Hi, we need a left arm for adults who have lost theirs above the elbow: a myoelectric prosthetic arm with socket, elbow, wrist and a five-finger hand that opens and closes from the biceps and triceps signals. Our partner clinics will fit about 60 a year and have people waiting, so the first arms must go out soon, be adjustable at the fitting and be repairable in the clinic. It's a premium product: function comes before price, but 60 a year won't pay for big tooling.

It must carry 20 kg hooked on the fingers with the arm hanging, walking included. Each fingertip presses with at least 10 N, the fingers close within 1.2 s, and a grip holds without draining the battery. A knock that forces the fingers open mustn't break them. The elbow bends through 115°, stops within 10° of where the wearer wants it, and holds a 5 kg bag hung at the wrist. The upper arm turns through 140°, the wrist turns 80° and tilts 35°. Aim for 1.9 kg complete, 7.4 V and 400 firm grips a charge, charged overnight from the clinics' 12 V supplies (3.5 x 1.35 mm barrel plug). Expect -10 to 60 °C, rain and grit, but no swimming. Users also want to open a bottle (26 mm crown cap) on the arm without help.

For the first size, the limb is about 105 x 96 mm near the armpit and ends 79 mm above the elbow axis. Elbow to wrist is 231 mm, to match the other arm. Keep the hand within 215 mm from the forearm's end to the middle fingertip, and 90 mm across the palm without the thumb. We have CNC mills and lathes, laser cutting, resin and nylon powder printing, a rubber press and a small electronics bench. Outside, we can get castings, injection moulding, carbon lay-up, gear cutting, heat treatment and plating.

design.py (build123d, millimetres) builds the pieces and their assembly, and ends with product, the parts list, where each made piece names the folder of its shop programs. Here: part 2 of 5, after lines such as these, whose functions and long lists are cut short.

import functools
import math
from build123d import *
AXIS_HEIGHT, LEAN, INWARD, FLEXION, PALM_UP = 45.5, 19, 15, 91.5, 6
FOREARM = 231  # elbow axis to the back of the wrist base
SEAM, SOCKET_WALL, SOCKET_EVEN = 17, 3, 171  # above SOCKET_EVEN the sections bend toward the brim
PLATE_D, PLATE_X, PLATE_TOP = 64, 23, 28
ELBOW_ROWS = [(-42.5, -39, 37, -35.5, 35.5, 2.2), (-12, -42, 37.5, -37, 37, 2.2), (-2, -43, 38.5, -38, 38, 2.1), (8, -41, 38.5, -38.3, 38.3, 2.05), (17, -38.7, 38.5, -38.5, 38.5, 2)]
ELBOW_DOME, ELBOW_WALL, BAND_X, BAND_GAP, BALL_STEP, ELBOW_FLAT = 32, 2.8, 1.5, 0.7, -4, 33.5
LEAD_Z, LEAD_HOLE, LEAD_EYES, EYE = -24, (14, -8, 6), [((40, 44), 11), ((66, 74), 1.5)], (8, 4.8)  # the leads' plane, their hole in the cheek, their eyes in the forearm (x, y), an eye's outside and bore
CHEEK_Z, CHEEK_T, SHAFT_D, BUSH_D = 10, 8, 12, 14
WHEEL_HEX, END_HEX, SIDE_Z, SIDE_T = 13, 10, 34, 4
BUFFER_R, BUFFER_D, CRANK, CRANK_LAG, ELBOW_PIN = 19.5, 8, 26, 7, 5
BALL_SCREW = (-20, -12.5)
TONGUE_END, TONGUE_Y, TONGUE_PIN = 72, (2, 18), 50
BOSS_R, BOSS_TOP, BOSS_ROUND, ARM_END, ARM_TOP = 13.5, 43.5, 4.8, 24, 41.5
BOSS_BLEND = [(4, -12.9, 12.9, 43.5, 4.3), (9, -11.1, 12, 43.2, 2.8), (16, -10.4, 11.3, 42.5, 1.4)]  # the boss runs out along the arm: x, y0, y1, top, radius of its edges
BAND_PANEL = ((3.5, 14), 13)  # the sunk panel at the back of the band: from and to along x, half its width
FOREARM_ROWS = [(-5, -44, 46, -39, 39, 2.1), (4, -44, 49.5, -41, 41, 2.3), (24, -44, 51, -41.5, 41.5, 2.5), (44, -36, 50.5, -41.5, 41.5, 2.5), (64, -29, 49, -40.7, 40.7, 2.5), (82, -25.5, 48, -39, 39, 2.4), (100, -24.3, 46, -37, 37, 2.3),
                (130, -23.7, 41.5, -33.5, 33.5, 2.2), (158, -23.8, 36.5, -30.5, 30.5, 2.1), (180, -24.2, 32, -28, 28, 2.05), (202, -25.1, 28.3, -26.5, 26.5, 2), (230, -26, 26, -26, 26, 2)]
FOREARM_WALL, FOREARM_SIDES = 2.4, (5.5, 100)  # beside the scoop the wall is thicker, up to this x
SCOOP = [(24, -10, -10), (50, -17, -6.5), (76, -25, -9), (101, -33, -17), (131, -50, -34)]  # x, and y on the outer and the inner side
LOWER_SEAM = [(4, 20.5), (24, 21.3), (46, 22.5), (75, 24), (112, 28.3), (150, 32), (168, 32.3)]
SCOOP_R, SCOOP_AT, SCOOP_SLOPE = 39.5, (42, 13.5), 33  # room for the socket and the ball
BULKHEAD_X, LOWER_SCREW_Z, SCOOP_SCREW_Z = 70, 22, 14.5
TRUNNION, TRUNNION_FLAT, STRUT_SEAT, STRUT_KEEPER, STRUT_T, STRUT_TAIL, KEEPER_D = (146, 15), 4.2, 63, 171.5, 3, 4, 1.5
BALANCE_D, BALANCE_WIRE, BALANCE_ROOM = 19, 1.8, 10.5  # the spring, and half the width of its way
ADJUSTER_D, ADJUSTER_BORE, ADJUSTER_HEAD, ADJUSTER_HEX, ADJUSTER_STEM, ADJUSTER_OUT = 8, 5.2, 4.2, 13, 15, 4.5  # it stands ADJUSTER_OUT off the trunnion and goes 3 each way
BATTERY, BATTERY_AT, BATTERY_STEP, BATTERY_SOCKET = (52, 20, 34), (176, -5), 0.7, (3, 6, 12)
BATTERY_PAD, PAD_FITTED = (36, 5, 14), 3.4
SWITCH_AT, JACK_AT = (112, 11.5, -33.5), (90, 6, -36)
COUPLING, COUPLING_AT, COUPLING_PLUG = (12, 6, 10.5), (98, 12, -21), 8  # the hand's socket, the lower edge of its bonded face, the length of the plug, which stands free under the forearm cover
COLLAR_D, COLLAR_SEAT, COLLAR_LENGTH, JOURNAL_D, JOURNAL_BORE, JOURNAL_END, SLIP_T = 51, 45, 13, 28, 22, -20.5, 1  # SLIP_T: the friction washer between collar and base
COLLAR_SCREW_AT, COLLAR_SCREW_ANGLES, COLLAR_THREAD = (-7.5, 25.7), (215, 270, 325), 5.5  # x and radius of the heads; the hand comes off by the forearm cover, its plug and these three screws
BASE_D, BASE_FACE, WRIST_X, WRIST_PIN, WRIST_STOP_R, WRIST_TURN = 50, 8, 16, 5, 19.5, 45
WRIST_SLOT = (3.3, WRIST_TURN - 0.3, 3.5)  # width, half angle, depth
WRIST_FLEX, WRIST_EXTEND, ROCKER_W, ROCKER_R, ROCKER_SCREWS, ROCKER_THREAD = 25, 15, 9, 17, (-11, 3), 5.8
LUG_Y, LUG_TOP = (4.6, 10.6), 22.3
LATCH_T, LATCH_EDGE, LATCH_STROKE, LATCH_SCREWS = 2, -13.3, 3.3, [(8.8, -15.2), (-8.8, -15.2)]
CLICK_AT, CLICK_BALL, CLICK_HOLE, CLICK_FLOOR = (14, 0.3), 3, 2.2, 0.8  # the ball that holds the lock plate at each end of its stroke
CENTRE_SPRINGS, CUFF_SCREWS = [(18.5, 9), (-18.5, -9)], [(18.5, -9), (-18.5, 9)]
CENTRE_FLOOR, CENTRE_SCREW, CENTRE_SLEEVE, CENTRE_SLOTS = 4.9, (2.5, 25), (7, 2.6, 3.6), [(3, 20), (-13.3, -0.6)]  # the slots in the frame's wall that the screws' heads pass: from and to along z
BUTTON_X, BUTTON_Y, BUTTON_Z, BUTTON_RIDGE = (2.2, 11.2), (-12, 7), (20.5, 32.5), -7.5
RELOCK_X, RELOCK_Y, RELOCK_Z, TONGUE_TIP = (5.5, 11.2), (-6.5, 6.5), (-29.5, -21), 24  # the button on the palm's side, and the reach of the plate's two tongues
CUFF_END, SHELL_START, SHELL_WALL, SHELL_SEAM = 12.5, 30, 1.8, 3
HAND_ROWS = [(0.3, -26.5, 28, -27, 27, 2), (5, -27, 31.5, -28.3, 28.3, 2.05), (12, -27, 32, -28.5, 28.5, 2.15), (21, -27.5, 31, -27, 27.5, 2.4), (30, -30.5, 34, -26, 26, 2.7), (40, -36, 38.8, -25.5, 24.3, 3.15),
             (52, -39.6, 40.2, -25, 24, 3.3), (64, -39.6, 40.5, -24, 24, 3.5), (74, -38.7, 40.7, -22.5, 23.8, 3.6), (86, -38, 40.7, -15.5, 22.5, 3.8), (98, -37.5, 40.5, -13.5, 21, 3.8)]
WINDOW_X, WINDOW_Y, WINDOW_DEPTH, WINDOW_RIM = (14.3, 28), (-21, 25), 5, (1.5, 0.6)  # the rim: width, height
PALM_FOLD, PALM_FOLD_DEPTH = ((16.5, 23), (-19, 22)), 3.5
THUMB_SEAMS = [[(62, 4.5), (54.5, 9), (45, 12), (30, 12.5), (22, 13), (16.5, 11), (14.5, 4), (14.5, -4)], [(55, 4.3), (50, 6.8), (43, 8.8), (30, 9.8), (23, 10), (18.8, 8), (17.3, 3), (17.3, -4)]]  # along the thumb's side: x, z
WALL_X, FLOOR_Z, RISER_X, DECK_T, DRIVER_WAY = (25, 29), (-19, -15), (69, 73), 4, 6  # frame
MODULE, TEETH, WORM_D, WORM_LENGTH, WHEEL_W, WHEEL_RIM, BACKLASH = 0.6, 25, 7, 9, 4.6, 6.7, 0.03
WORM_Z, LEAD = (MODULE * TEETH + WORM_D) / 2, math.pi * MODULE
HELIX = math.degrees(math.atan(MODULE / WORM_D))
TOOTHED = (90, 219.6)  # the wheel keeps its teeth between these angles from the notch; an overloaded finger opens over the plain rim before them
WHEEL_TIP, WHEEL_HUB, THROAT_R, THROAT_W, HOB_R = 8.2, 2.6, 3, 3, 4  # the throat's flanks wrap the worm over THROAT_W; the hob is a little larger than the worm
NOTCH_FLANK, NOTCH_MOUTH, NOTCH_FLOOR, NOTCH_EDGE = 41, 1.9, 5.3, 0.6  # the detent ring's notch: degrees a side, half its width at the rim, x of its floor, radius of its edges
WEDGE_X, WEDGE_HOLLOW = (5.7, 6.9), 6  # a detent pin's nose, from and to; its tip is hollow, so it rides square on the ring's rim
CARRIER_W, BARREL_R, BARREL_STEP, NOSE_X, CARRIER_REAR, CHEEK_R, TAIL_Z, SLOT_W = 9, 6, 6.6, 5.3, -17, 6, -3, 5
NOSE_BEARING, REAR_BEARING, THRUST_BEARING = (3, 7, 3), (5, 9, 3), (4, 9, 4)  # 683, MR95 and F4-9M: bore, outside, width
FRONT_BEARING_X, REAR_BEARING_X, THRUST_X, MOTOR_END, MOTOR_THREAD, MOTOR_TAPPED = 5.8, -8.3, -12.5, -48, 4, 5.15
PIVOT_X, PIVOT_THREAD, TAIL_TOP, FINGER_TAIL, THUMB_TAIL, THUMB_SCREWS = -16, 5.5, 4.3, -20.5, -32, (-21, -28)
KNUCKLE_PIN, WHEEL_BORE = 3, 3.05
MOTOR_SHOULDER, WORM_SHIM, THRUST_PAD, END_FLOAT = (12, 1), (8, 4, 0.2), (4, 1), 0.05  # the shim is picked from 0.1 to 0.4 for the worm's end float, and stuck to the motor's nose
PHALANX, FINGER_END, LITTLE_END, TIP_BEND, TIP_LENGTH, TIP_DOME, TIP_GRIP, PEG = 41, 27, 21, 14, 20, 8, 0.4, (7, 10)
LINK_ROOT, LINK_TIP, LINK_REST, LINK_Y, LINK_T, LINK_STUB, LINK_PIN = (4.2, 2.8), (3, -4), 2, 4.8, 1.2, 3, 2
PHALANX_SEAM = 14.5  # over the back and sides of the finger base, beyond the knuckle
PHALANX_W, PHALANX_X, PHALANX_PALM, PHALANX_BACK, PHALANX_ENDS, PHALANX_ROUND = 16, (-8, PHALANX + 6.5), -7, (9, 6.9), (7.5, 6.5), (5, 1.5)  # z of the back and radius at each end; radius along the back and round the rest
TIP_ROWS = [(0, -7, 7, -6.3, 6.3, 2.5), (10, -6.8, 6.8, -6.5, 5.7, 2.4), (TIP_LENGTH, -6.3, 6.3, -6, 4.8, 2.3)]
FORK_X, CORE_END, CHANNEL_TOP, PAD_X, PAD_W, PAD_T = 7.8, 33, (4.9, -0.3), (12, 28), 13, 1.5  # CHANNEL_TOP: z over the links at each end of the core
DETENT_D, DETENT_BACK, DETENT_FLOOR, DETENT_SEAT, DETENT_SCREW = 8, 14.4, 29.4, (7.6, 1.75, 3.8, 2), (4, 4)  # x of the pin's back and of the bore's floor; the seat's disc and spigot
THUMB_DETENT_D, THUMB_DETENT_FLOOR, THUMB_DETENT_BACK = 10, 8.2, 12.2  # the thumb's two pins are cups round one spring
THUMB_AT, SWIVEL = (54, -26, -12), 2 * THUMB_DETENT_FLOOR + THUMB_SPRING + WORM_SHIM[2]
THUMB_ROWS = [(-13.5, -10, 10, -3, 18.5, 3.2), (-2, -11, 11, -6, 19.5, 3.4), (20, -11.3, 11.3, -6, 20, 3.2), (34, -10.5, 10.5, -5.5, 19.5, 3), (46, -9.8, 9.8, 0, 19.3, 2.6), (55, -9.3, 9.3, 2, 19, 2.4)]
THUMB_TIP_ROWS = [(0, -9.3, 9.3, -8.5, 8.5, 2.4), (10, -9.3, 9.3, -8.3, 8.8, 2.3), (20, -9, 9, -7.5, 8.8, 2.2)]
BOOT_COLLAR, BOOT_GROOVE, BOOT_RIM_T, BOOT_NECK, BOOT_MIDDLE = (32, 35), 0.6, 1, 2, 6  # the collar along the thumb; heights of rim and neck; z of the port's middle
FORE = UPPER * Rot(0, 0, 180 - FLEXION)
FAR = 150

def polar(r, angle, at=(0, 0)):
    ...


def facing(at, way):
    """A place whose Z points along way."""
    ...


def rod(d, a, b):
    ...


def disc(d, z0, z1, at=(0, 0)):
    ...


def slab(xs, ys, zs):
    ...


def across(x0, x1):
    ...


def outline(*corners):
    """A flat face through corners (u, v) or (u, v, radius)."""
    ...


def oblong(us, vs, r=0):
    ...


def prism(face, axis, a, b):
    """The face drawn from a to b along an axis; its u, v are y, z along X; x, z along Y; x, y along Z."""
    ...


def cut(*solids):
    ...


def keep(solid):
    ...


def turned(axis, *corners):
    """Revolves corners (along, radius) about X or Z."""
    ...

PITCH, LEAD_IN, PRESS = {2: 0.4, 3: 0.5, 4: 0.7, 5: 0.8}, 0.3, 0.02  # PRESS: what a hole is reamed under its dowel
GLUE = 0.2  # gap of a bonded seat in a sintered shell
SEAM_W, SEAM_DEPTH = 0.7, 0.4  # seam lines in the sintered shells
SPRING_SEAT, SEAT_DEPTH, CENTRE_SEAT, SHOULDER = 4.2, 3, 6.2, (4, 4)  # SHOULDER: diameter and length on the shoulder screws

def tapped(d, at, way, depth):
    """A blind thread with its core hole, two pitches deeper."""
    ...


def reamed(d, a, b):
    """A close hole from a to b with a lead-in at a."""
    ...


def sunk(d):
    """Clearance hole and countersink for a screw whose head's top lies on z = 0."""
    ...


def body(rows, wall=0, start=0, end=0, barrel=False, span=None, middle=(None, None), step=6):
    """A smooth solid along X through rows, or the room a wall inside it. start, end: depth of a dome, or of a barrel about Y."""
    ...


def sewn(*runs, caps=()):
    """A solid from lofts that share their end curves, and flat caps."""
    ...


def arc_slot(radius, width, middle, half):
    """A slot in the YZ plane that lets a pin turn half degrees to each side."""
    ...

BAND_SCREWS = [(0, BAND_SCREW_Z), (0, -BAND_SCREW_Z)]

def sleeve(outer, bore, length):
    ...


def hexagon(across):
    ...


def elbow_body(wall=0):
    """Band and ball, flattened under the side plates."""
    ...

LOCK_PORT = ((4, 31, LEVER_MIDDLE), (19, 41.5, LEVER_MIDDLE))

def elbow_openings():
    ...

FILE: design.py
def make_elbow_band():
    with BuildPart() as band:
        add(elbow_body())
        add(body(ELBOW_ROWS, span=(14.5, SEAM - BAND_GAP), middle=(0, 0)))  # the rim stays round under the socket
        cut(elbow_body(ELBOW_WALL), slab((-FAR, BAND_X), (-FAR, FAR), (-FAR, FAR)), slab((SEAM - BAND_GAP, FAR), (-FAR, FAR), (-FAR, FAR)))
        for y, z in BAND_SCREWS:
            add([rod(8.5, (10, y, z), (PLATE_X, y, z)), slab((10, 16), (-4.2, 4.2), (z, math.copysign(ELBOW_FLAT - 1, z)))])
            cut(rod(4, (15, y, z), (PLATE_X, y, z)))
        cut(*elbow_openings(), rod(3.2, *LOCK_PORT))
        xs, half = BAND_PANEL
        cut(prism(oblong(xs, (-half, half), 1.5), "Y", -60, -20) - body(ELBOW_ROWS, 0.6, span=(BAND_X, SEAM), middle=(0, 0)))
    return band.part


BALL_SCREWS = [(BALL_SCREW[1], side * (CHEEK_Z + CHEEK_T / 2)) for side in (1, -1)]


def make_elbow_ball():
    x = BALL_SCREW[0]
    with BuildPart() as ball:
        add(elbow_body())
        cut(elbow_body(ELBOW_WALL) - [rod(9.4, (-60, *at), (x, *at)) for at in BALL_SCREWS])
        cut(slab((BAND_X - 0.3, FAR), (-FAR, FAR), (-FAR, FAR)))
        cut(slab((BALL_STEP, 5), (-FAR, FAR), (-FAR, FAR)) - body(ELBOW_ROWS, 0.7, span=(BALL_STEP - 2, 7), middle=(0, 0)))  # the sunk strip below the band
        cut(*elbow_openings(), *(rod(d, (-60, *at), (end, *at)) for at in BALL_SCREWS for d, end in ((6.4, x - 2), (3.4, x))))
    return ball.part


ARM = [(0, -11), (ARM_END, -10), (ARM_END, 11), (18, 11.3), (5, 19.8), (-3, 10)]


def make_pivot_cover():
    top = SIDE_Z + SIDE_T + 0.1
    under, rows = top + 0.5, [(0, -BOSS_R, BOSS_R, BOSS_TOP, BOSS_ROUND), *BOSS_BLEND, (ARM_END - 0.3, ARM[1][1], ARM[2][1], ARM_TOP, 0.8)]
    with BuildPart() as cover:
        for x, y0, y1, z, r in rows:
            with BuildSketch(Plane.YZ.offset(x)):
                add(outline((y0, under), (y1, under), (y1, z, r), (y0, z, r)))
        loft()
        add(turned("Z", (under, 0), (under, BOSS_R), (BOSS_TOP, BOSS_R, BOSS_ROUND), (BOSS_TOP, 0)) & across(-FAR, 0))
        add(disc(2 * BOSS_R - 0.2, SIDE_Z + 0.2, under))
        add(prism(outline((18, 5), *((x, y, 0.8) for x, y in ARM[3:])), "Z", under, ARM_TOP))
        add(prism(outline((4, -8), (22, 2), (22, 10), (6, 12)), "Z", top, top + 1))  # bonded to the side plate
        cut(disc(21.6, 0, top), disc(15.6, 0, top + 1.4), disc(10.2, 0, top + 4.1), prism(outline((3, -10.5), (20, -2.5), (20, 25), (-4.5, 15), (-4, 0)), "Z", 0, top))
    return cover.part


def make_inner_pivot_cover():
    with BuildPart() as cover:
        add(mirror(make_pivot_cover(), Plane.XY, mode=Mode.PRIVATE))
    return cover.part


# ---- Forearm

CRANK_AT = polar(CRANK, FLEXION - CRANK_LAG)  # the strut's pin, in the forearm's frame
STRUT_SPAN = math.dist(CRANK_AT, TRUNNION)
STRUT = FORE * Pos(*CRANK_AT) * Rot(0, 0, math.degrees(math.atan2(TRUNNION[1] - CRANK_AT[1], TRUNNION[0] - CRANK_AT[0])))
BALANCE_LENGTH = round(STRUT_SPAN - TRUNNION_FLAT - ADJUSTER_OUT - ADJUSTER_HEAD - STRUT_SEAT, 2)
SWITCH, JACK = facing(SWITCH_AT, (0, 0, -1)), facing(JACK_AT, (0, 0, -1))
LOWER_SCREWS = [(BULKHEAD_X, side * LOWER_SCREW_Z) for side in (1, -1)] + [(TRUNNION[0] + 11, side * 8.5) for side in (1, -1)]  # x, z
SCOOP_SCREWS = [(BULKHEAD_X, side * SCOOP_SCREW_Z) for side in (1, -1)]
LOWER_SEAT, SCOOP_SEAT = 24, 5.5  # y of the faces that the covers are screwed to


def make_strut():
    with BuildPart() as strut:
        with BuildSketch():
            Circle(5.5)
            seat, guide, tail = BALANCE_D / 2 - 0.3, BALANCE_D / 2 - BALANCE_WIRE - 0.5, STRUT_TAIL / 2
            half = [(0, 3.5), (STRUT_SEAT - 9, 3.5, 4), (STRUT_SEAT - 2, seat), (STRUT_SEAT, seat), (STRUT_SEAT, guide), (STRUT_SEAT + 29, guide, 3), (STRUT_SEAT + 36, tail, 4), (STRUT_KEEPER + 3, tail, 1.5)]
            add(outline(*half, *((x, -y, *r) for x, y, *r in half[::-1])))
            Circle(ELBOW_PIN / 2 + 0.025, mode=Mode.SUBTRACT)
            with Locations((STRUT_KEEPER, 0)):
                Circle(KEEPER_D / 2, mode=Mode.SUBTRACT)  # a pin here keeps spring and trunnion on the strut
        extrude(amount=STRUT_T)
    return strut.part


ADJUSTER_END, ADJUSTER_FLANGE, ADJUSTER_SPIGOT = ADJUSTER_HEAD + ADJUSTER_STEM, 1.2, (-3, BALANCE_D / 2 - BALANCE_WIRE + 0.04)  # the spring's end coil grips the spigot
ADJUSTER_PROFILE = [(ADJUSTER_END, ADJUSTER_D / 2 - 0.7), (ADJUSTER_END - 0.7, ADJUSTER_D / 2), (ADJUSTER_HEAD, ADJUSTER_D / 2), (ADJUSTER_HEAD, BALANCE_D / 2)]


def make_balance_adjuster():  # the spring's seat, screwed into the trunnion; set with the forearm cover off
    start, r = ADJUSTER_SPIGOT
    with BuildPart() as part:
        add(turned("Z", (ADJUSTER_END, ADJUSTER_BORE / 2), *ADJUSTER_PROFILE, (0, BALANCE_D / 2), (0, r), (start, r), (start, ADJUSTER_BORE / 2)))
        cut(disc(2 * BALANCE_D, ADJUSTER_FLANGE, ADJUSTER_HEAD) - prism(hexagon(ADJUSTER_HEX), "Z", ADJUSTER_FLANGE, ADJUSTER_HEAD))
    return part.part


TRUNNION_PROFILE = [(14, 3.6), (13.6, 4), (9, 4), (9, 6), (-9, 6), (-9, 4), (-13.6, 4), (-14, 3.6)]


def make_trunnion():
    with BuildPart() as part:
        add(turned("Z", (14, 0), *TRUNNION_PROFILE, (-14, 0)))
        cut(slab((-7, -TRUNNION_FLAT), (-7, 7), (-10, 10)), rod(ADJUSTER_D, (-7, 0, 0), (7, 0, 0)))
    return part.part


@functools.cache
def forearm_body(wall=0):
    return body(FOREARM_ROWS, wall, span=(FOREARM_ROWS[0][0] - bool(wall), FOREARM - SLIP_T - 1 + bool(wall)))


def along_socket(radius):
    """The socket's front where it lies in the scoop at full flexion."""
    way = Vector(*polar(1, -SCOOP_SLOPE))
    centre = Vector(*SCOOP_AT) + Vector(way.Y, -way.X) * SCOOP_R
    return rod(2 * radius, centre - way * 8, centre + way * 120)


def scoop():
    """All that lies above the scoop's rim, which falls toward the body."""
    sides = [Wire.make_polygon([(x, y, z) for x, y in (*((row[0], row[k]) for row in SCOOP), (-20, -60), (-20, 25), *ARM[4:1:-1])]) for k, z in ((1, 42), (2, -42))]
    return Solid.make_loft(sides, ruled=True)


def behind_seam(gap):
    with BuildSketch() as side:
        with BuildLine():
            points = [(x, y + gap) for x, y in LOWER_SEAM]
            Spline(*points)
            Polyline(points[-1], (points[-1][0] - gap, 70), (-20, 70), (-20, points[0][1]), points[0])
        make_face()
    return prism(side.face(), "Z", -60, 60)


def thick_sides(gap=0):
    wall, end = FOREARM_SIDES
    return across(29, end + gap) - forearm_body(wall + gap)


PAD_FLOOR = BATTERY_AT[1] - BATTERY[1] / 2 - PAD_FITTED


def make_forearm_shell():
    (tx, ty), (y0, y1), (bl, bh, bw), (bx, by) = TRUNNION, TONGUE_Y, BATTERY, BATTERY_AT
    sides = [(side * SIDE_Z, side * (SIDE_Z + SIDE_T), side) for side in (1, -1)]
    with BuildPart() as shell:
        with BuildPart(mode=Mode.PRIVATE) as ribs:
            add([slab((29, TONGUE_END + 2), (y0 - 1.6, y1 + 4), (a - 1.7 * side, side * 50)) for a, b, side in sides])
            add(slab((BULKHEAD_X - 4, BULKHEAD_X + 4), (SCOOP_SEAT, LOWER_SEAT), (-50, 50)) - slab((0, FAR), (0, 40), (-BALANCE_ROOM, BALANCE_ROOM)))
            add(thick_sides())
            add(slab((tx - 7, tx + 15), (by + bh / 2, LOWER_SEAT), (-50, 50)) - slab((tx - 8, tx + 7), (by + bh / 2 + 2, 40), (-9.2, 9.2)) - slab((tx - 8, tx + 1), (0, 40), (-9.2, 9.2)) - slab((tx, FAR + 30), (by + bh / 2 + 2, 40), (-5, 5))
                - [slab((tx - 8, tx + 16), (by + bh / 2 + 3, 40), (side * 16, side * 60)) for side in (1, -1)])
            add(slab((bx + 6, bx + bl / 2 + 2.4), (-40, by + bh / 2 + 2), (-50, 50)) - slab((bx - bl, bx + bl / 2 + 0.5), (PAD_FLOOR, by + bh / 2), (-bw / 2 - 0.5, bw / 2 + 0.5)) - slab((bx, 230), (by - 7, by + 7), (-12, 12)))
            rear, top = bx - bl / 2, by + bh / 2
            step = outline((tx - 7, top + 1), (tx - 7, top - BATTERY_STEP), (rear - 2.2, top - BATTERY_STEP), (rear - 0.2, top), (rear - 0.2, top + 1))
            add([slab((bx - 16, bx + 7), (-40, PAD_FLOOR), (-8, 8)), prism(step, "Z", -15, 15)])  # the pad's floor, and the ramped step that the battery springs behind
            (cx, cy, cz), (cl, _, cw), r = COUPLING_AT, COUPLING, EYE[0] / 2
            add(slab((cx - cw / 2 + 0.5, cx + cw / 2 - 1), (cy + 1, cy + cl - 1), (-50, cz)))  # the rib of the hand's socket
            add([prism(oblong((y - r, y + r), (-50, LEAD_Z + r), r - 0.1), "X", *xs) for xs, y in LEAD_EYES])
            add(rod(60, (FOREARM - SLIP_T - COLLAR_LENGTH - 1, 0, 0), (FOREARM + 2, 0, 0)))
            add([SWITCH * disc(22, -2, 6), JACK * disc(15, -2, 6)])
        add(forearm_body())
        cut(forearm_body(FOREARM_WALL) - ribs.part)
        add([SWITCH * disc(21, -2, 0), JACK * disc(14, -2, 0)])
        cut(scoop(), along_socket(SCOOP_R))
        cut(behind_seam(-0.15) - slab((BULKHEAD_X - 5, BULKHEAD_X + 5), (0, 30), (-27, 27)))
        cut(*(slab((-10, TONGUE_END + 0.3), (y0 - GLUE, y1 + GLUE), (a - GLUE / 2 * side, b + GLUE * side)) for a, b, side in sides), slab((-10, 29), (-30, y1 + GLUE), (-SIDE_Z - SIDE_T - 0.6, SIDE_Z + SIDE_T + 0.6)))
        cut(*(rod(3.1, (TONGUE_PIN, y1 - 1, (a + b) / 2), (TONGUE_PIN, 30, (a + b) / 2)) for a, b, side in sides))
        cut(*(rod(EYE[1], (x0 - 1, y, LEAD_Z), (x1 + 1, y, LEAD_Z)) for (x0, x1), y in LEAD_EYES))
        cut(disc(8.5, -14.4, 14.4, TRUNNION), slab((tx - 4.25, tx + 4.25), (ty, 40), (-14.4, 14.4)))
        cut(*(rod(2.2, (x, LOWER_SEAT - 11, z), (x, LOWER_SEAT + 1, z)) for x, z in LOWER_SCREWS), *(rod(2.2, (x, SCOOP_SEAT - 1, z), (x, SCOOP_SEAT + 11, z)) for x, z in SCOOP_SCREWS))
        cut(*(rod(9, (x, LOWER_SEAT, z), (x, 60, z)) for x, z in LOWER_SCREWS))
        cut(rod(COLLAR_SEAT + 0.2, (FOREARM - SLIP_T - COLLAR_LENGTH - 3, 0, 0), (FOREARM + 3, 0, 0)), *(Pos(FOREARM - SLIP_T, 0, 0) * place * sunk(3) for place in COLLAR_SCREWS))
        cut(SWITCH * disc(15, -4, 1), SWITCH * disc(19, 0, 6), JACK * disc(8.2, -4, 1), JACK * disc(12, 0, 6), JACK * disc(14.5, -9, -2))
        drain = FOREARM - SLIP_T - COLLAR_LENGTH - 2.5
        cut(rod(4, (drain, 22, 0), (drain, 40, 0)))  # lets water out while the hand hangs; with the forearm level, some stands in the cover near the elbow
    return shell.part


def make_lower_cover():
    tx, ty = TRUNNION
    with BuildPart() as cover:
        add(forearm_body())
        cut(forearm_body(FOREARM_WALL))
        keep(behind_seam(0.15))
        cut(prism(outline((4, 10), (4.5, 21), (0.5, 30), (-3.5, 42), (-4.5, 60), (-20, 60), (-20, 10)), "Z", -60, 60))
        posts = [rod(8.4, (x, LOWER_SEAT, z), (x, 60, z)) for x, z in LOWER_SCREWS] + [slab((tx - 3.9, tx + 3.9), (ty + 4.3, 60), (side * 9.4, side * 12.5)) for side in (1, -1)]  # the blades keep the trunnion in
        add([post & forearm_body(1) for post in posts])
        cut(*(rod(d, (x, y, z), (x, 60, z)) for x, z in LOWER_SCREWS for d, y in ((3.2, 0), (6, LOWER_SEAT + 3))))
    return cover.part


def make_scoop_cover():  # the battery's door: with the elbow half bent, the pack is drawn back by its ribbon and tilts out
    with BuildPart() as cover:
        add(along_socket(SCOOP_R + 1.8))
        add([rod(8, (x, -12, z), (x, SCOOP_SEAT, z)) for x, z in SCOOP_SCREWS])
        cut(along_socket(SCOOP_R + 0.2))
        keep(forearm_body(FOREARM_WALL + 0.3))
        keep(Pos(0, 3.5, 0) * forearm_body(FOREARM_WALL + 0.4))  # so that it lifts straight out
        cut(thick_sides(0.4), Pos(0, 3.5, 0) * thick_sides(0.5))
        cut(scoop(), slab((-20, 46), (-FAR, FAR), (-FAR, FAR)), slab((0, BULKHEAD_X), (-3, 40), (-BALANCE_ROOM, BALANCE_ROOM)))
        cut(*(slab((0, TONGUE_END + 3), (TONGUE_Y[0] - 2, 40), (side * 31, side * 50)) for side in (1, -1)))
        cut(*(slab((x0 - 0.4, x1 + 0.4), (y - EYE[0] / 2 - 0.4, 40), (-50, LEAD_Z + EYE[0] / 2 + 0.4)) for (x0, x1), y in LEAD_EYES[1:]))
        cut(*(rod(d, (x, -20, z), (x, y, z)) for x, z in SCOOP_SCREWS for d, y in ((3.2, 10), (6, SCOOP_SEAT - 2))))
    return cover.part


def make_charge_plug():  # closes the charge socket's mouth; its stem is squeezed, and hollow for the centre pin
    top = DC_PANEL_SOCKET_FLANGE_H
    with BuildPart() as part:
        add([disc(9, top, top + 2), disc(DC_PANEL_SOCKET_MOUTH + 0.1, top - 5, top)])
        cut(disc(DC_PANEL_SOCKET_PIN + 0.2, top - 6, top - 0.8))
    return part.part


# ---- Wrist

COLLAR_PROFILE = [(0, COLLAR_D / 2), (-1, COLLAR_D / 2), (-1, COLLAR_SEAT / 2), (0.8 - COLLAR_LENGTH, COLLAR_SEAT / 2), (-COLLAR_LENGTH, COLLAR_SEAT / 2 - 0.8)]
COLLAR_INSIDE = [(0, JOURNAL_D / 2 + 0.6), (-1.5, JOURNAL_D / 2 + 0.025), (-COLLAR_LENGTH, JOURNAL_D / 2 + 0.025)]
WAVE_HIGH, SHIM, CLIP_T, CLIP_GROOVE, SEAL_X, SEAL_GROOVE, SEAL_WIDTH = 1.7, (40, JOURNAL_D + 0.05, 0.5), 1.5, 26.6, -5, 25.6, 2
CLIP_X = -SLIP_T - COLLAR_LENGTH - 2 * SHIM[2] - WAVE_HIGH - CLIP_T
COLLAR_SCREWS = [facing((COLLAR_SCREW_AT[0], *polar(COLLAR_SCREW_AT[1], angle)), (0, *polar(1, angle))) for angle in COLLAR_SCREW_ANGLES]


def make_wrist_collar():
    slot = arc_slot(WRIST_STOP_R, WRIST_SLOT[0], 0, WRIST_SLOT[1])
    with BuildPart() as collar:
        add(turned("X", *COLLAR_PROFILE, *COLLAR_INSIDE[::-1]))
        cut(prism(slot, "X", -WRIST_SLOT[2], 1))
        cut(*(tapped(3, (COLLAR_SCREW_AT[0], *polar(COLLAR_SEAT / 2, angle)), (0, *polar(-1, angle)), COLLAR_THREAD) for angle in COLLAR_SCREW_ANGLES))
    return collar.part


def make_wrist_washer():  # the wave spring presses it with 330 N: the wrist holds about 2.4 N m
    with BuildPart() as washer:
        with BuildSketch():
            Circle(BASE_D / 2)
            Circle(JOURNAL_D / 2 + 0.2, mode=Mode.SUBTRACT)
            with Locations((WRIST_STOP_R, 0), *CENTRE_SPRINGS):  # for the stop pin, and room for the tips of the centring screws
                Circle(1.6, mode=Mode.SUBTRACT)
        extrude(amount=SLIP_T)
    return washer.part


def stop_edge(angle):
    """Where a lug must end for the frame's wall to meet it at this angle, with the notch over the lock plate."""
    along, up = polar(1, angle)
    return round((WALL_X[0] - WRIST_X - (LUG_TOP - WRIST_X) * along) / up, 2)


LUG_Z = (-stop_edge(WRIST_FLEX), stop_edge(WRIST_EXTEND))
BASE_POCKET_X, BASE_BORE_X, BUTTON_SEAT = 1.6, 2.6, 16.5
RELOCK_POCKET = (RELOCK_X[0] - 0.5, RELOCK_Z[1] + 0.5)  # its floor in x, its end in z
LATCH_HEAD = BASE_FACE + LATCH_T + 0.15  # the underside of the two heads that keep the lock plate on the base


def make_wrist_base():
    r = JOURNAL_D / 2
    with BuildPart() as base:
        add(turned("X", (BASE_FACE, 0), (BASE_FACE, BASE_D / 2), (0, BASE_D / 2), (0, r), (SEAL_X + SEAL_WIDTH / 2, r), (SEAL_X + SEAL_WIDTH / 2, SEAL_GROOVE / 2), (SEAL_X - SEAL_WIDTH / 2, SEAL_GROOVE / 2), (SEAL_X - SEAL_WIDTH / 2, r),
                   (CLIP_X + 1.6, r), (CLIP_X + 1.6, CLIP_GROOVE / 2), (CLIP_X, CLIP_GROOVE / 2), (CLIP_X, r), (JOURNAL_END + 0.5, r), (JOURNAL_END, r - 0.5), (JOURNAL_END, JOURNAL_BORE / 2), (BASE_BORE_X, JOURNAL_BORE / 2), (BASE_BORE_X, 0)))
        add([prism(oblong((side * LUG_Y[0], side * LUG_Y[1]), LUG_Z, 1), "X", BASE_FACE, LUG_TOP) for side in (1, -1)])
        cut(prism(oblong((-LUG_Y[0], LUG_Y[0]), (-18, 10), 3.2), "X", BASE_POCKET_X, BASE_FACE))  # the rocker's room and the cable's way
        cut(prism(oblong((BUTTON_Y[0] - 1, BUTTON_Y[1] + 1), (BUTTON_SEAT, 40), 2.1), "X", BASE_POCKET_X, BASE_FACE))
        cut(prism(oblong((RELOCK_Y[0] - 1, RELOCK_Y[1] + 1), (-40, RELOCK_POCKET[1]), 2.1), "X", RELOCK_POCKET[0], BASE_FACE))
        cut(reamed(WRIST_PIN - PRESS, (WRIST_X, LUG_Y[1], 0), (WRIST_X, -20, 0)), rod(3 - PRESS, (0, WRIST_STOP_R, 0), (BASE_FACE, WRIST_STOP_R, 0)))
        cut(rod(CLICK_BALL + 0.1, (CLICK_FLOOR, *CLICK_AT), (BASE_FACE, *CLICK_AT)))
        cut(*(rod(d, (x, *at), (BASE_FACE, *at)) for at in CENTRE_SPRINGS for d, x in ((CENTRE_SEAT, CENTRE_FLOOR), (CENTRE_SCREW[0], 0))), *(rod(3, (0, *at), (BASE_FACE, *at)) for at in (*CUFF_SCREWS, *LATCH_SCREWS)))
        cut(*(rod(SHOULDER[0] + 0.1, (LATCH_HEAD - SHOULDER[1], *at), (BASE_FACE, *at)) for at in LATCH_SCREWS))
    return base.part


ROCKER_TOP = WALL_X[0] + 1


def make_wrist_rocker():
    x, top = BASE_FACE + LATCH_T / 2 - WRIST_X, LATCH_EDGE + 1.1
    flank = lambda u, side: [(u, top, 1.05), (u, 0.4 - math.sqrt(ROCKER_R**2 - u**2)), (u + side * 0.7, -0.8 - math.sqrt(ROCKER_R**2 - u**2)), (u + side * 0.7, -22)]  # its mouth is chamfered
    notch = outline(*flank(x - 1.1, -1), *flank(x + 1.1, 1)[::-1])
    with BuildPart() as rocker:
        with BuildSketch(Plane.XZ.offset(-ROCKER_W / 2)) as side:
            with Locations((WRIST_X, 0)):
                Circle(ROCKER_R)
            add(outline(*((WRIST_X + u, v) for u, v in (polar(20, 218), polar(5.5, 200), (0, 0), (3.5, -14), polar(20, 284), (0, -22)))), mode=Mode.INTERSECT)
            with Locations((WRIST_X, 0)):
                Circle(5.5)
            add(outline((WRIST_X - 1, 5.4), (ROCKER_TOP, 7), (ROCKER_TOP, -15), (WRIST_X + 4, -16.4), (WRIST_X - 2, -8)))
            for angle in (WRIST_FLEX, 0, -WRIST_EXTEND):
                add(Pos(WRIST_X, 0) * Rot(0, 0, angle) * notch, mode=Mode.SUBTRACT)
            with Locations((WRIST_X, 0)):
                Circle(WRIST_PIN / 2 + 0.05, mode=Mode.SUBTRACT)
        extrude(amount=ROCKER_W)
        cut(*(tapped(3, (ROCKER_TOP, 0, z), (-1, 0, 0), ROCKER_THREAD) for z in ROCKER_SCREWS))
    return rocker.part


CLICK_HOLES = [(CLICK_AT[0], CLICK_AT[1] + stroke) for stroke in (0, LATCH_STROKE)]
CLICK_X = BASE_FACE + 0.03 - math.sqrt(CLICK_BALL**2 - CLICK_HOLE**2) / 2  # the ball's centre


def make_lock_plate():  # a bolt with two places: the button on the back frees the wrist and leaves it sprung, the one on the palm's side locks it; drawn in y, z
    wide, narrow, middle, (y, z) = LUG_Y[1] + 0.3, ROCKER_W / 2 + 0.4, sum(BUTTON_Y) / 2, CLICK_AT
    with BuildPart() as plate:
        with BuildSketch():
            add(oblong((-14.5, 14.5), (-19.6, 18), 5))
            add([oblong((middle - 5, middle + 5), (10, TONGUE_TIP), 0.8), oblong((-4, 4), (-TONGUE_TIP, -15), 0.8), oblong((10, y + 3), (z - 2.4, z + LATCH_STROKE + 2.4), 2)])
            add(outline((-narrow, LATCH_EDGE), (narrow, LATCH_EDGE), (narrow, LUG_Z[0]), (wide, LUG_Z[0]), (wide, LUG_Z[1] + LATCH_STROKE), (-wide, LUG_Z[1] + LATCH_STROKE), (-wide, LUG_Z[0]), (-narrow, LUG_Z[0])), mode=Mode.SUBTRACT)
            with Locations(*((y, z + LATCH_STROKE / 2) for y, z in LATCH_SCREWS)):
                SlotCenterToCenter(LATCH_STROKE + 0.2, SHOULDER[0] + 0.4, rotation=90, mode=Mode.SUBTRACT)
            with Locations(*CLICK_HOLES):
                Circle(CLICK_HOLE / 2, mode=Mode.SUBTRACT)
        extrude(amount=LATCH_T)
    return plate.part


def make_centring_sleeve():  # long enough on its screw that the tilting wall can't cock it
    return sleeve(*CENTRE_SLEEVE)


def make_wrist_button():
    middle = sum(BUTTON_Y) / 2
    crown = lambda sunk_by: Pos(0, middle, BUTTON_Z[1] - 26 - sunk_by) * turned("X", (BUTTON_X[0] - 0.3, 0), (BUTTON_X[0] - 0.3, 26, 2.8), (BUTTON_X[1] + 0.3, 26, 2.8), (BUTTON_X[1] + 0.3, 0))
    with BuildPart() as button:
        add(prism(oblong(BUTTON_X, BUTTON_Y, 3.6), "Z", BUTTON_Z[0], BUTTON_Z[1] + 1))
        keep(crown(0))
        cut(slab((0, 20), (BUTTON_RIDGE, BUTTON_RIDGE + 1.2), (BUTTON_Z[1] - 3, 40)) - crown(0.6))  # the groove behind the ridge at its thumb end
        cut(slab((BASE_FACE - 0.05, BASE_FACE + LATCH_T + 0.1), (middle - 5.1, middle + 5.1), (0, TONGUE_TIP + 0.05)))
    return button.part


def make_relock_button():
    with BuildPart() as button:
        add(prism(oblong(RELOCK_X, RELOCK_Y, 2), "Z", *RELOCK_Z))
        fillet(button.edges().group_by(Axis.Z)[0], 1.2)
        cut(slab((BASE_FACE - 0.05, BASE_FACE + LATCH_T + 0.1), (-4.1, 4.1), (-TONGUE_TIP - 0.05, 0)))
    return button.part


@functools.cache
def hand_body(wall, x0, x1, step=6):
    return body(HAND_ROWS, wall, span=(x0, x1), middle=(None, SHELL_SEAM), step=step)


CUFF_LID = BASE_FACE + LATCH_T + 0.3


def boot_seat(stretch=0):
    """The cuff's barbed seat, on which the boot is bonded."""
    return hand_body(2 + stretch, CUFF_END - 1, CUFF_END + 1.8) + (hand_body(1.4 + stretch, CUFF_END + 0.9, CUFF_END + 1.8) - window(1.7))

def make_cuff():
    with BuildPart() as cuff:
        add(hand_body(0, HAND_ROWS[0][0], CUFF_END))
        add(boot_seat() - hand_body(3.4, CUFF_END - 2, CUFF_END + 3))
        cut(rod(BASE_D + 0.6, (-1, 0, 0), (CUFF_LID, 0, 0)) - [rod(7, (BASE_FACE, *at), (CUFF_END, *at)) for at in CUFF_SCREWS])
        cut(prism(oblong((-11.2, 11.2), (-22, 14), 2), "X", 0, 20), rod(WRIST_PIN + 1, (WRIST_X, -50, 0), (WRIST_X, 50, 0)), window(1.7) - across(0, CUFF_END))
        cut(prism(oblong((BUTTON_X[0] - 0.3, BUTTON_X[1] + 0.3), (BUTTON_Y[0] - 0.3, BUTTON_Y[1] + 0.3), 3.9), "Z", 15, 40))
        cut(prism(oblong((RELOCK_X[0] - 0.3, RELOCK_X[1] + 0.3), (RELOCK_Y[0] - 0.3, RELOCK_Y[1] + 0.3), 2.3), "Z", -40, -15))
        cut(*(rod(8.8, (0, *at), (CUFF_END, *at)) for at in LATCH_SCREWS))
        cut(*(rod(8, (0, *at), (20, *at)) for at in CENTRE_SPRINGS), *(facing((CUFF_END - 0.1, *at), (1, 0, 0)) * sunk(3) for at in CUFF_SCREWS))
    return cuff.part


def window(grow=0):
    return prism(oblong((WINDOW_X[0] - grow, WINDOW_X[1] + grow), (WINDOW_Y[0] - grow, WINDOW_Y[1] + grow), 5 + grow), "Z", 10, 40)


def seam_line(points):
    """A narrow strip along a curve through the points."""
    curve = Edge.make_spline(points)
    left, right = ([curve @ (k / 24) + (curve % (k / 24)).cross(Vector(0, 0, side * SEAM_W / 2)) for k in range(25)] for side in (-1, 1))
    return Face(Wire([Edge.make_spline(left), Edge.make_line(left[-1], right[-1]), Edge.make_spline(right[::-1]), Edge.make_line(right[0], left[0])]))


def thumb_seams():
    return [prism(seam_line(points), "Y", -60, -18) - hand_body(SEAM_DEPTH, 11, 66) for points in THUMB_SEAMS]


def palm_fold(grow=0):
    (x0, x1), (y0, y1) = PALM_FOLD
    return prism(oblong((x0 - grow, x1 + grow), (y0 - grow, y1 + grow), 3 + grow), "Z", -40, -10)


BOOT_LIP, BOOT_STRETCH, BOOT_BITE = SHELL_START + 2.3, 0.5, 0.3


def wrist_boot_shapes():
    """The boot's outside and the room in it. The sunk window and the fold on the palm's side pay out as the wrist flexes; the shells clamp the lip."""
    (rim, high), deep = WINDOW_RIM, WINDOW_DEPTH
    outside = hand_body(0, CUFF_END, BOOT_LIP) - (across(SHELL_START, 50) - hand_body(SHELL_WALL, SHELL_START - 2, 99)) + (window(rim) & hand_body(-high, 11, 35)) - (window() - hand_body(deep, 11, 35))
    outside -= [palm_fold() - hand_body(PALM_FOLD_DEPTH, 11, 35), *thumb_seams()]
    room = (hand_body(2, CUFF_END + 1.8, SHELL_START - 2) + boot_seat(BOOT_STRETCH) - (window(1.6) - hand_body(deep + 1.6, 10, 36))) + (hand_body(3.7, SHELL_START - 3, BOOT_LIP + 1) - (window(1.7) - hand_body(deep + 1.7, 10, 36)))
    room -= palm_fold(1.6) - hand_body(PALM_FOLD_DEPTH + 1.6, 10, 36)
    return outside, room


def make_wrist_boot():
    outside, room = wrist_boot_shapes()
    with BuildPart() as boot:
        add(outside)
        cut(room)
    return boot.part


def make_boot_ring():  # backs the boot's lip where the shells clamp it
    with BuildPart() as part:
        add(hand_body(3.5, SHELL_START - 0.1, BOOT_LIP - 0.1))
        cut(hand_body(4.6, SHELL_START - 2, BOOT_LIP + 2))
    return part.part


# ---- Worm drive: gear motor, worm in two ball bearings and on a thrust bearing, wheel

WORM_ROOT, WORM_TIP = WORM_D / 2 - 1.25 * MODULE, WORM_D / 2 + MODULE
GROOVE_TIP = LEAD / 2 - 2.5 * MODULE * math.tan(math.radians(20)) + BACKLASH / 2  # the groove's width at its root
WORM_SOCKET = (2, 3)  # hexagon across flats, depth
PAD_FACE = FRONT_BEARING_X + NOSE_BEARING[2] + 0.4  # a knock on the finger's back sets the worm's tip on a bronze pad; the two radial bearings float and carry no thrust
WORM_NOSE, WORM_END = PAD_FACE - END_FLOAT, THRUST_X + 0.3
WORM_FRONT = [(WORM_NOSE, 1.2), (WORM_NOSE - 0.3, 1.5), (FRONT_BEARING_X, 1.5), (FRONT_BEARING_X, 2.1), (WORM_LENGTH / 2, 2.1), (WORM_LENGTH / 2, WORM_TIP)]
WORM_REAR = [(WORM_END, 1.7), (WORM_END + 0.3, 2), (THRUST_X + THRUST_BEARING[2], 2), (THRUST_X + THRUST_BEARING[2], 2.5), (REAR_BEARING_X + REAR_BEARING[2], 2.5), (REAR_BEARING_X + REAR_BEARING[2], 2.7),
             (-WORM_LENGTH / 2, 2.7), (-WORM_LENGTH / 2, WORM_TIP)]


def make_worm():  # single start, right hand; its flanks are cut, hardened and polished, not ground
    flank = (WORM_TIP + 0.1 - WORM_ROOT) * math.tan(math.radians(20))
    helix = Edge.make_helix(LEAD, LEAD, WORM_D / 2)
    groove = Solid.sweep(Plane.XZ * outline((WORM_ROOT, -GROOVE_TIP / 2), (WORM_TIP + 0.1, -GROOVE_TIP / 2 - flank), (WORM_TIP + 0.1, GROOVE_TIP / 2 + flank), (WORM_ROOT, GROOVE_TIP / 2)), helix, is_frenet=True)
    with BuildPart() as worm:
        add(Rot(0, 0, 100) * turned("Z", (WORM_FRONT[0][0], 0), *WORM_FRONT, *WORM_REAR[::-1], (WORM_END, 0)))
        for k in range(-3, 3):
            cut(Pos(0, 0, k * LEAD) * groove)
        cut(prism(hexagon(WORM_SOCKET[0] + 0.04), "Z", WORM_END, WORM_END + WORM_SOCKET[1]), disc(WORM_SOCKET[0] + 0.05, WORM_END, WORM_END + WORM_SOCKET[1] + 1))
    return worm.part


def wheel_core(play=0):
    """The hub and the sector that carries the teeth; the detent ring wraps the one and butts on both flanks of the other."""
    middle, half = sum(TOOTHED) / 2, (TOOTHED[1] - TOOTHED[0]) / 2
    apex = polar(-play / polar(1, half)[1], middle)
    with BuildSketch() as core:
        Circle(WHEEL_HUB + play)
        add(outline(apex, *(polar(2 * WHEEL_RIM, angle, apex) for angle in (TOOTHED[0], middle, TOOTHED[1]))))
        fillet([p for p in core.vertices() if p.X < 1 and math.hypot(p.X, p.Y) < WHEEL_RIM], 1.05 + 2 * play)
    return core.face()


def wheel_teeth(z):
    """The sector's section at z: toward each face the teeth turn with the worm's lead, and thicken round it as far down as it reaches."""
    pitch_r, step, flank = MODULE * TEETH / 2, 360 / TEETH, math.radians(20)
    base_r, root, involute = pitch_r * math.cos(flank), pitch_r - 1.25 * MODULE, lambda a: math.degrees(math.tan(a) - a)
    wrap = min(abs(z), THROAT_W / 2) ** 2 / (2 * HOB_R) * math.tan(flank)
    half = lambda r: step / 4 + math.degrees((wrap * min((r - base_r) / 0.7, 1) - BACKLASH / 2) / pitch_r) + involute(flank) - involute(math.acos(min(base_r / r, 1)))
    middles = [TOOTHED[0] + step * (k + 0.5) + math.degrees(z * math.tan(math.radians(HELIX)) / pitch_r) for k in range(round((TOOTHED[1] - TOOTHED[0]) / step))]
    point, edges = lambda r, angle: Vector(*polar(r, angle), z), []
    last = first = point(root, TOOTHED[0])
    for at in middles:
        rise, fall = ([point(root, at + side * half(base_r)), *(point(r, at + side * half(r)) for r in (base_r, pitch_r + 0.1, WHEEL_TIP))] for side in (-1, 1))
        edges += [Edge.make_line(last, rise[0]), Edge.make_line(*rise[:2]), Edge.make_three_point_arc(*rise[1:]), Edge.make_line(rise[3], fall[3]), Edge.make_three_point_arc(*fall[:0:-1]), Edge.make_line(*fall[1::-1])]
        last = fall[0]
    inner = [last, point(root, TOOTHED[1]), point(WHEEL_HUB + 2, TOOTHED[1]), point(WHEEL_HUB + 2, TOOTHED[0]), first]
    return Wire([*edges, *(Edge.make_line(a, b) for a, b in zip(inner, inner[1:]))])


def make_worm_wheel():  # bronze, throated, run in on its worm with MoS2 grease: about 500 MPa on the flanks in a rated grip
    sections = [wheel_teeth(z) for z in (-WHEEL_W / 2, -THROAT_W / 2, 0, THROAT_W / 2, WHEEL_W / 2)]
    with BuildPart() as wheel:
        with BuildSketch():
            add(wheel_core())
            Circle(WHEEL_RIM, mode=Mode.INTERSECT)
        extrude(amount=WHEEL_W / 2, both=True)
        add(sewn(sections[:2], sections[1:4], sections[3:], caps=(sections[0], sections[-1])))
        Torus(MODULE * (TEETH + 2) / 2 + THROAT_R, THROAT_R, mode=Mode.SUBTRACT)
        cut(disc(WHEEL_BORE, -5, 5))
    return wheel.part


def notch_side(x):
    """Half the width of the notch, and of the wedge in it, at x."""
    return NOTCH_MOUTH + (x - math.sqrt(WHEEL_RIM**2 - NOTCH_MOUTH**2)) * math.tan(math.radians(NOTCH_FLANK))


def make_detent_ring():  # hardened, and bonded round the wheel's hub; the notch at +X
    with BuildPart() as part:
        with BuildSketch() as side:
            Circle(WHEEL_RIM)
            add(wheel_core(0.04), mode=Mode.SUBTRACT)
            add(outline((NOTCH_FLOOR, -notch_side(NOTCH_FLOOR), 0.8), (8, -notch_side(8)), (8, notch_side(8)), (NOTCH_FLOOR, notch_side(NOTCH_FLOOR), 0.8)), mode=Mode.SUBTRACT)
            fillet([p for p in side.vertices() if p.X > 0 and abs(abs(p.Y) - NOTCH_MOUTH) < 0.01 and p.X > NOTCH_FLOOR], NOTCH_EDGE)
        extrude(amount=WHEEL_W / 2, both=True)
    return part.part


def make_thrust_pad():
    with BuildPart() as pad:
        Cylinder(THRUST_PAD[0] / 2, THRUST_PAD[1], align=(Align.CENTER, Align.CENTER, Align.MIN))
    return pad.part


NOSE_END, SLOT_STEPS = NOSE_X + BARREL_R, [(-9.4, 16, 5.6), (-7.2, 16, BARREL_STEP), (-6.1, 6.1, 8.8)]  # the wheel's slot, whose round corners clear the teeth too: x from, x to, up to z
CARRIER_BORES = [(9.25, THRUST_X + 1.8), (8.5, FRONT_BEARING_X - 0.6), (6.45, PAD_FACE + 0.3), (THRUST_PAD[0] + 0.05, PAD_FACE + THRUST_PAD[1])]  # diameter, x of its end
BEARING_SEATS = [(size[1] + 0.01, x + size[2] + 0.2) for size, x in ((REAR_BEARING, REAR_BEARING_X), (NOSE_BEARING, FRONT_BEARING_X))]  # sliding fits that end short of a shoulder
MOTOR_SEAT = MOTOR_SHOULDER[0] + 0.5  # spot-faced


def carrier_side(tail):
    """Side outline of a carrier's cheeks and tail."""
    with BuildSketch() as side:
        Circle(CHEEK_R)
        add(outline(polar(CHEEK_R, -6), (6.6, 2.5), (6.6, WORM_Z), (CARRIER_REAR, WORM_Z), (CARRIER_REAR, TAIL_TOP, 1.6), (tail, TAIL_TOP), (tail, TAIL_Z), (-4.5, TAIL_Z, 2.5), (-2, -5.5)))
    return side.face()


def carrier(tail):
    with BuildPart() as part:
        add(prism(carrier_side(tail), "Y", -CARRIER_W / 2, CARRIER_W / 2))
        add(Pos(0, 0, WORM_Z) * turned("X", (CARRIER_REAR, 0), (CARRIER_REAR, BARREL_R), (NOSE_END, BARREL_R, BARREL_R - 0.01), (NOSE_END, 0)) - slab((-30, 30), (-9, 9), (0, WORM_Z)))
        add(prism(outline((CARRIER_REAR, -BARREL_R), (NOSE_END, -BARREL_R, BARREL_R - 0.01), (NOSE_END, BARREL_R, BARREL_R - 0.01), (CARRIER_REAR, BARREL_R)), "Z", BARREL_STEP, WORM_Z))
        cut(*(rod(d, (CARRIER_REAR, 0, WORM_Z), (x, 0, WORM_Z)) for d, x in [(10, CARRIER_REAR + MOTOR_TAPPED), *CARRIER_BORES, *BEARING_SEATS]), rod(MOTOR_SEAT, (CARRIER_REAR - 3, 0, WORM_Z), (CARRIER_REAR, 0, WORM_Z)))
        cut(*(prism(oblong((x0, x1), (-SLOT_W / 2, SLOT_W / 2), 1.6), "Z", -10, top) for x0, x1, top in SLOT_STEPS))
        cut(reamed(KNUCKLE_PIN + 0.03, (0, CARRIER_W / 2, 0), (0, -9, 0)))
    return part.part


def make_finger_carrier():
    with BuildPart() as part:
        add(carrier(FINGER_TAIL))
        add([rod(LINK_STUB, (LINK_ROOT[0], side * CARRIER_W / 2, LINK_ROOT[1]), (LINK_ROOT[0], side * BARREL_R, LINK_ROOT[1])) for side in (1, -1)])  # the links' pivots
        cut(tapped(3, (PIVOT_X, 0, TAIL_Z), (0, 0, 1), PIVOT_THREAD))
    return part.part


def make_thumb_carrier():
    with BuildPart() as part:
        add(carrier(THUMB_TAIL))
        cut(*(disc(3, TAIL_Z, 5, (x, 0)) for x in THUMB_SCREWS))
    return part.part


# ---- Digits

def bent(point, angle):
    """A point (x, z) of a digit, flexed toward the palm."""
    return polar(math.hypot(*point), math.degrees(math.atan2(point[1], point[0])) - angle)


LINK_LENGTH = round(math.dist(LINK_ROOT, (PHALANX + bent(LINK_TIP, LINK_REST)[0], bent(LINK_TIP, LINK_REST)[1])), 1)


def middle_joint(curl):
    """The angle that the links give the middle joint, and the places of their two pins in the finger base."""
    root = bent(LINK_ROOT, -curl)
    span, arm = math.dist(root, (PHALANX, 0)), math.hypot(*LINK_TIP)
    way = math.degrees(math.atan2(root[1], root[0] - PHALANX) + math.acos((span**2 + arm**2 - LINK_LENGTH**2) / (2 * span * arm))) - 360
    return math.degrees(math.atan2(LINK_TIP[1], LINK_TIP[0])) - way, root, polar(arm, way, (PHALANX, 0))


FORK, CORE, CHANNEL = BARREL_R + 0.3, CARRIER_W / 2 - 0.1, LINK_Y - 0.1  # half widths: inside the finger base's cheeks, of the finger end's hub, of the base's core between the links
LAND, LAND_Z = FORK - 0.2, 1.9  # above the links the hub fills the fork, and keeps the links' pin off its cheeks
BACK_SLOPE = math.degrees(math.atan2(PHALANX_BACK[0] - PHALANX_BACK[1], PHALANX_X[1] - PHALANX_X[0]))
PHALANX_TOP = Pos(PHALANX_X[0], 0, PHALANX_BACK[0]) * Rot(0, BACK_SLOPE, 0)


def phalanx_side():
    (x0, x1), (r0, r1) = PHALANX_X, PHALANX_ENDS
    return outline((x0, PHALANX_PALM, r0), (x1, PHALANX_PALM, r1), (x1, PHALANX_BACK[1], r1), (x0, PHALANX_BACK[0], r0))


def phalanx_back(sunk_by=0):
    """The rounded section that runs along the finger's back."""
    half, r = PHALANX_W / 2 - sunk_by, PHALANX_ROUND[0] - sunk_by
    return PHALANX_TOP * prism(outline((-half, -25), (half, -25), (half, -sunk_by, r), (-half, -sunk_by, r)), "X", -5, 65)


def channel_top(x):
    return CHANNEL_TOP[0] + (CHANNEL_TOP[1] - CHANNEL_TOP[0]) * (x - FORK_X) / (CORE_END - FORK_X)


def make_finger_base():
    half = PHALANX_W / 2
    with BuildPart() as base:
        add(prism(phalanx_side(), "Y", -half, half))
        fillet([edge for edge in base.edges() if abs(edge.center().Y) > half - 0.01], PHALANX_ROUND[1])
        keep(phalanx_back())
        cut(slab((-10, FORK_X), (-FORK, FORK), (-12, 12)), prism(oblong((0, NOSE_END + 0.8), (-FORK, FORK), 5.5), "Z", BARREL_STEP - 0.3, 12), slab((CORE_END, 60), (-FORK, FORK), (-12, 12)))
        cut(*(prism(outline((0, channel_top(0)), (PHALANX, channel_top(PHALANX)), (PHALANX, -12), (0, -12)), "Y", side * CHANNEL, side * FORK) for side in (1, -1)))  # the links' channels, open to the palm's side
        cut(reamed(DETENT_D, (FORK_X, 0, 0), (DETENT_FLOOR - 0.6, 0, 0)), rod(DETENT_D - 0.2, (FORK_X, 0, 0), (DETENT_FLOOR, 0, 0)), rod(DETENT_SCREW[0], (FORK_X, 0, 0), (CORE_END, 0, 0)))  # the breakaway
        cut(*(reamed(KNUCKLE_PIN - PRESS, (x, half, 0), (x, -10, 0)) for x in (0, PHALANX)))
        cut(slab((PHALANX_SEAM, PHALANX_SEAM + SEAM_W), (-9, 9), (-12, 12)) - phalanx_back(SEAM_DEPTH))
    return base.part


def detent_pin(d, back):
    """A ground plunger along X, seen from the wheel's axis, with a wedge as wide as the wheel."""
    (x0, x1), r = WEDGE_X, d / 2 - 0.01
    with BuildPart() as pin:
        add(turned("X", (x1, 0), (x1, r), (back - 0.3, r), (back, r - 0.3), (back, 0)))
        add(prism(outline((x0, -notch_side(x0)), (x1, -notch_side(x1)), (x1, notch_side(x1)), (x0, notch_side(x0))), "Y", -WHEEL_W / 2, WHEEL_W / 2))
        cut(rod(2 * WEDGE_HOLLOW, (HOLLOW_X, -d, 0), (HOLLOW_X, d, 0)))
    return pin.part


HOLLOW_X = WEDGE_X[0] - math.sqrt(WEDGE_HOLLOW**2 - (notch_side(WEDGE_X[0]) - 0.2) ** 2)


def make_detent_pin():
    return detent_pin(DETENT_D, DETENT_BACK)


def make_thumb_detent_pin():
    with BuildPart() as pin:
        add(detent_pin(THUMB_DETENT_D, THUMB_DETENT_BACK))
        cut(rod(DETENT_D, (THUMB_DETENT_FLOOR, 0, 0), (THUMB_DETENT_BACK, 0, 0)))
    return pin.part


def make_detent_seat():  # between the spring and the screw that sets the breakaway
    d, thick, spigot, length = DETENT_SEAT
    with BuildPart() as seat:
        add([disc(d, 0, thick), disc(spigot, -length, 0)])
    return seat.part


def make_finger_pad():
    with BuildPart() as pad:
        with BuildSketch():
            RectangleRounded(PAD_X[1] - PAD_X[0], PAD_W, 3)
        extrude(amount=PAD_T)
    return pad.part


def make_finger_link():
    with BuildPart() as link:
        with BuildSketch():
            add(oblong((0, LINK_LENGTH), (-1.25, 1.25)))
            Circle(2.6)
            with Locations((LINK_LENGTH, 0)):
                Circle(2.1)
                Circle(LINK_PIN / 2 + 0.025, mode=Mode.SUBTRACT)
            Circle(LINK_STUB / 2 + 0.025, mode=Mode.SUBTRACT)
        extrude(amount=LINK_T)
    return link.part


def tip_seat(length):
    return Pos(length, 0, -1) * Rot(0, TIP_BEND, 0)


def finger_end(length):
    rows = [(3, -7.8, 7.8, -6.6, 6.9, 3.2), (12, -7.7, 7.7, -6.6, 7, 3), (length - 6, -7.3, 7.3, -6.4, 6.7, 2.7), (length + 4, -6.9, 6.9, -8.8, 4.6, 2.5)]
    with BuildPart() as end:
        add(body(rows))
        cut(tip_seat(length) * across(0, 20), rod(15.4, (0, -9, 0), (0, 9, 0)), prism(outline((0, 0), (7.7, -1), (13, -7), (13, -12), (0, -12)), "Y", -9, 9), slab((0, 5.8), (-9, 9), (0, 9)))
        add([rod(14, (0, -CORE, 0), (0, CORE, 0)), prism(outline((0, 6.7), (10, 6), (13, -5), (0, -5)), "Y", -CORE, CORE)])
        add([rod(14, (0, -LAND, 0), (0, LAND, 0)) & slab((-9, 9), (-9, 9), (LAND_Z, 9)), slab((0, 9), (-LAND, LAND), (LAND_Z, 4.5))])
        add(tip_seat(length) * peg())
        cut(rod(KNUCKLE_PIN + 0.04, (0, -9, 0), (0, 9, 0)), rod(LINK_PIN - 0.06, (LINK_TIP[0], -9, LINK_TIP[1]), (LINK_TIP[0], 9, LINK_TIP[1])))
    return end.part


def peg(tight=0, start=-1):
    """The peg under a soft tip, flattened so that the tip can't turn."""
    d, length = PEG
    return prism(oblong((-d / 2 + tight, d / 2 - tight), (1 - d / 2 + tight, d / 2 - 1 - tight), 1.8), "X", start, length)


def make_finger_end():
    return finger_end(FINGER_END)


def make_little_finger_end():
    return finger_end(LITTLE_END)


def soft_tip(rows):
    with BuildPart() as tip:
        add(body(rows, end=TIP_DOME))
        cut(peg(TIP_GRIP))
    return tip.part


def make_finger_tip():
    return soft_tip(TIP_ROWS)


def make_thumb_tip():
    return soft_tip(THUMB_TIP_ROWS)


SWIVEL_HALF, SWIVEL_FORK, SWIVEL_CLEAR, SWIVEL_EAR, SWIVEL_NECK, SWIVEL_END = 8, CARRIER_W / 2 + 0.1, 7.6, 6.2, 11.8, 5
SWIVEL_FORKS = [Location(), Plane((SWIVEL, 0, 0), x_dir=(-1, 0, 0), z_dir=(0, -1, 0)).location]


def make_thumb_swivel():  # X out along the thumb, Y along the rotation pin, Z along the flexion pin
    half, ear, end = (-SWIVEL_HALF, SWIVEL_HALF), SWIVEL_EAR, SWIVEL_END
    with BuildPart() as swivel:
        add(slab((-end, SWIVEL + end), half, half))
        for fork in SWIVEL_FORKS:
            cut(fork * (slab((-9, SWIVEL_NECK), (-9, 9), (-9, 9)) - prism(outline((-end, -ear, end), (20, -ear), (20, ear), (-end, ear, end)), "Y", -10, 10)))
            cut(fork * slab((-9, SWIVEL_CLEAR), (-SWIVEL_FORK, SWIVEL_FORK), (-9, 9)), fork * reamed(KNUCKLE_PIN - PRESS, (0, SWIVEL_HALF, 0), (0, -9, 0)))
        cut(rod(THUMB_DETENT_D, (-end, 0, 0), (SWIVEL + end, 0, 0)))
    return swivel.part


THUMB_TIP = Pos(THUMB_ROWS[-1][0], 0, 10.5)
LEAD_WAY, LEAD_TURN = (7.6, (7.7, 13.3)), 4.5 - MOTOR_END  # its floor in y, its edges in z; its end


def make_thumb_shell():  # X from the flexion pin to the tip, Z toward the nail
    with BuildPart() as shell:
        add([body(THUMB_ROWS, span=span) for span in ((THUMB_ROWS[0][0], sum(BOOT_COLLAR) / 2), (sum(BOOT_COLLAR) / 2, THUMB_ROWS[-1][0]))])
        add(THUMB_TIP * peg())
        cut(across(BOOT_COLLAR[0] - 0.2, BOOT_COLLAR[1] + 0.2) - body(THUMB_ROWS, BOOT_GROOVE, span=(BOOT_COLLAR[0] - 3, BOOT_COLLAR[1] + 3)))  # for the boot's collar
        cut(prism(oblong((-BARREL_R - 0.3, BARREL_R + 0.3), (0, WORM_Z + BARREL_R + 0.3), 5.5), "X", -20, MOTOR_SHOULDER[1] + 0.4 - CARRIER_REAR), rod(10.8, (0, 0, WORM_Z), (1 - MOTOR_END, 0, WORM_Z)))
        cut(slab((-20, 0.3 - THUMB_TAIL), (-CARRIER_W / 2 - 0.3, CARRIER_W / 2 + 0.3), (TAIL_Z, WORM_Z)), prism(outline((-20, 8.4), (-11.4, 8.4), (-10, 7), (8.5, 7), (8.5, -2), (15, -9), (-20, -9)), "Y", -SWIVEL_HALF - 0.4, SWIVEL_HALF + 0.4))
        cut(slab((-20, LEAD_TURN), (0, LEAD_WAY[0]), LEAD_WAY[1]), slab((-MOTOR_END, LEAD_TURN), (-3, 0), LEAD_WAY[1]))  # the flat lead's way, and room for its turn behind the motor
        cut(*(facing((-x, 0, TAIL_Z - 2.3), (0, 0, -1)) * sunk(3) for x in THUMB_SCREWS))
    return shell.part
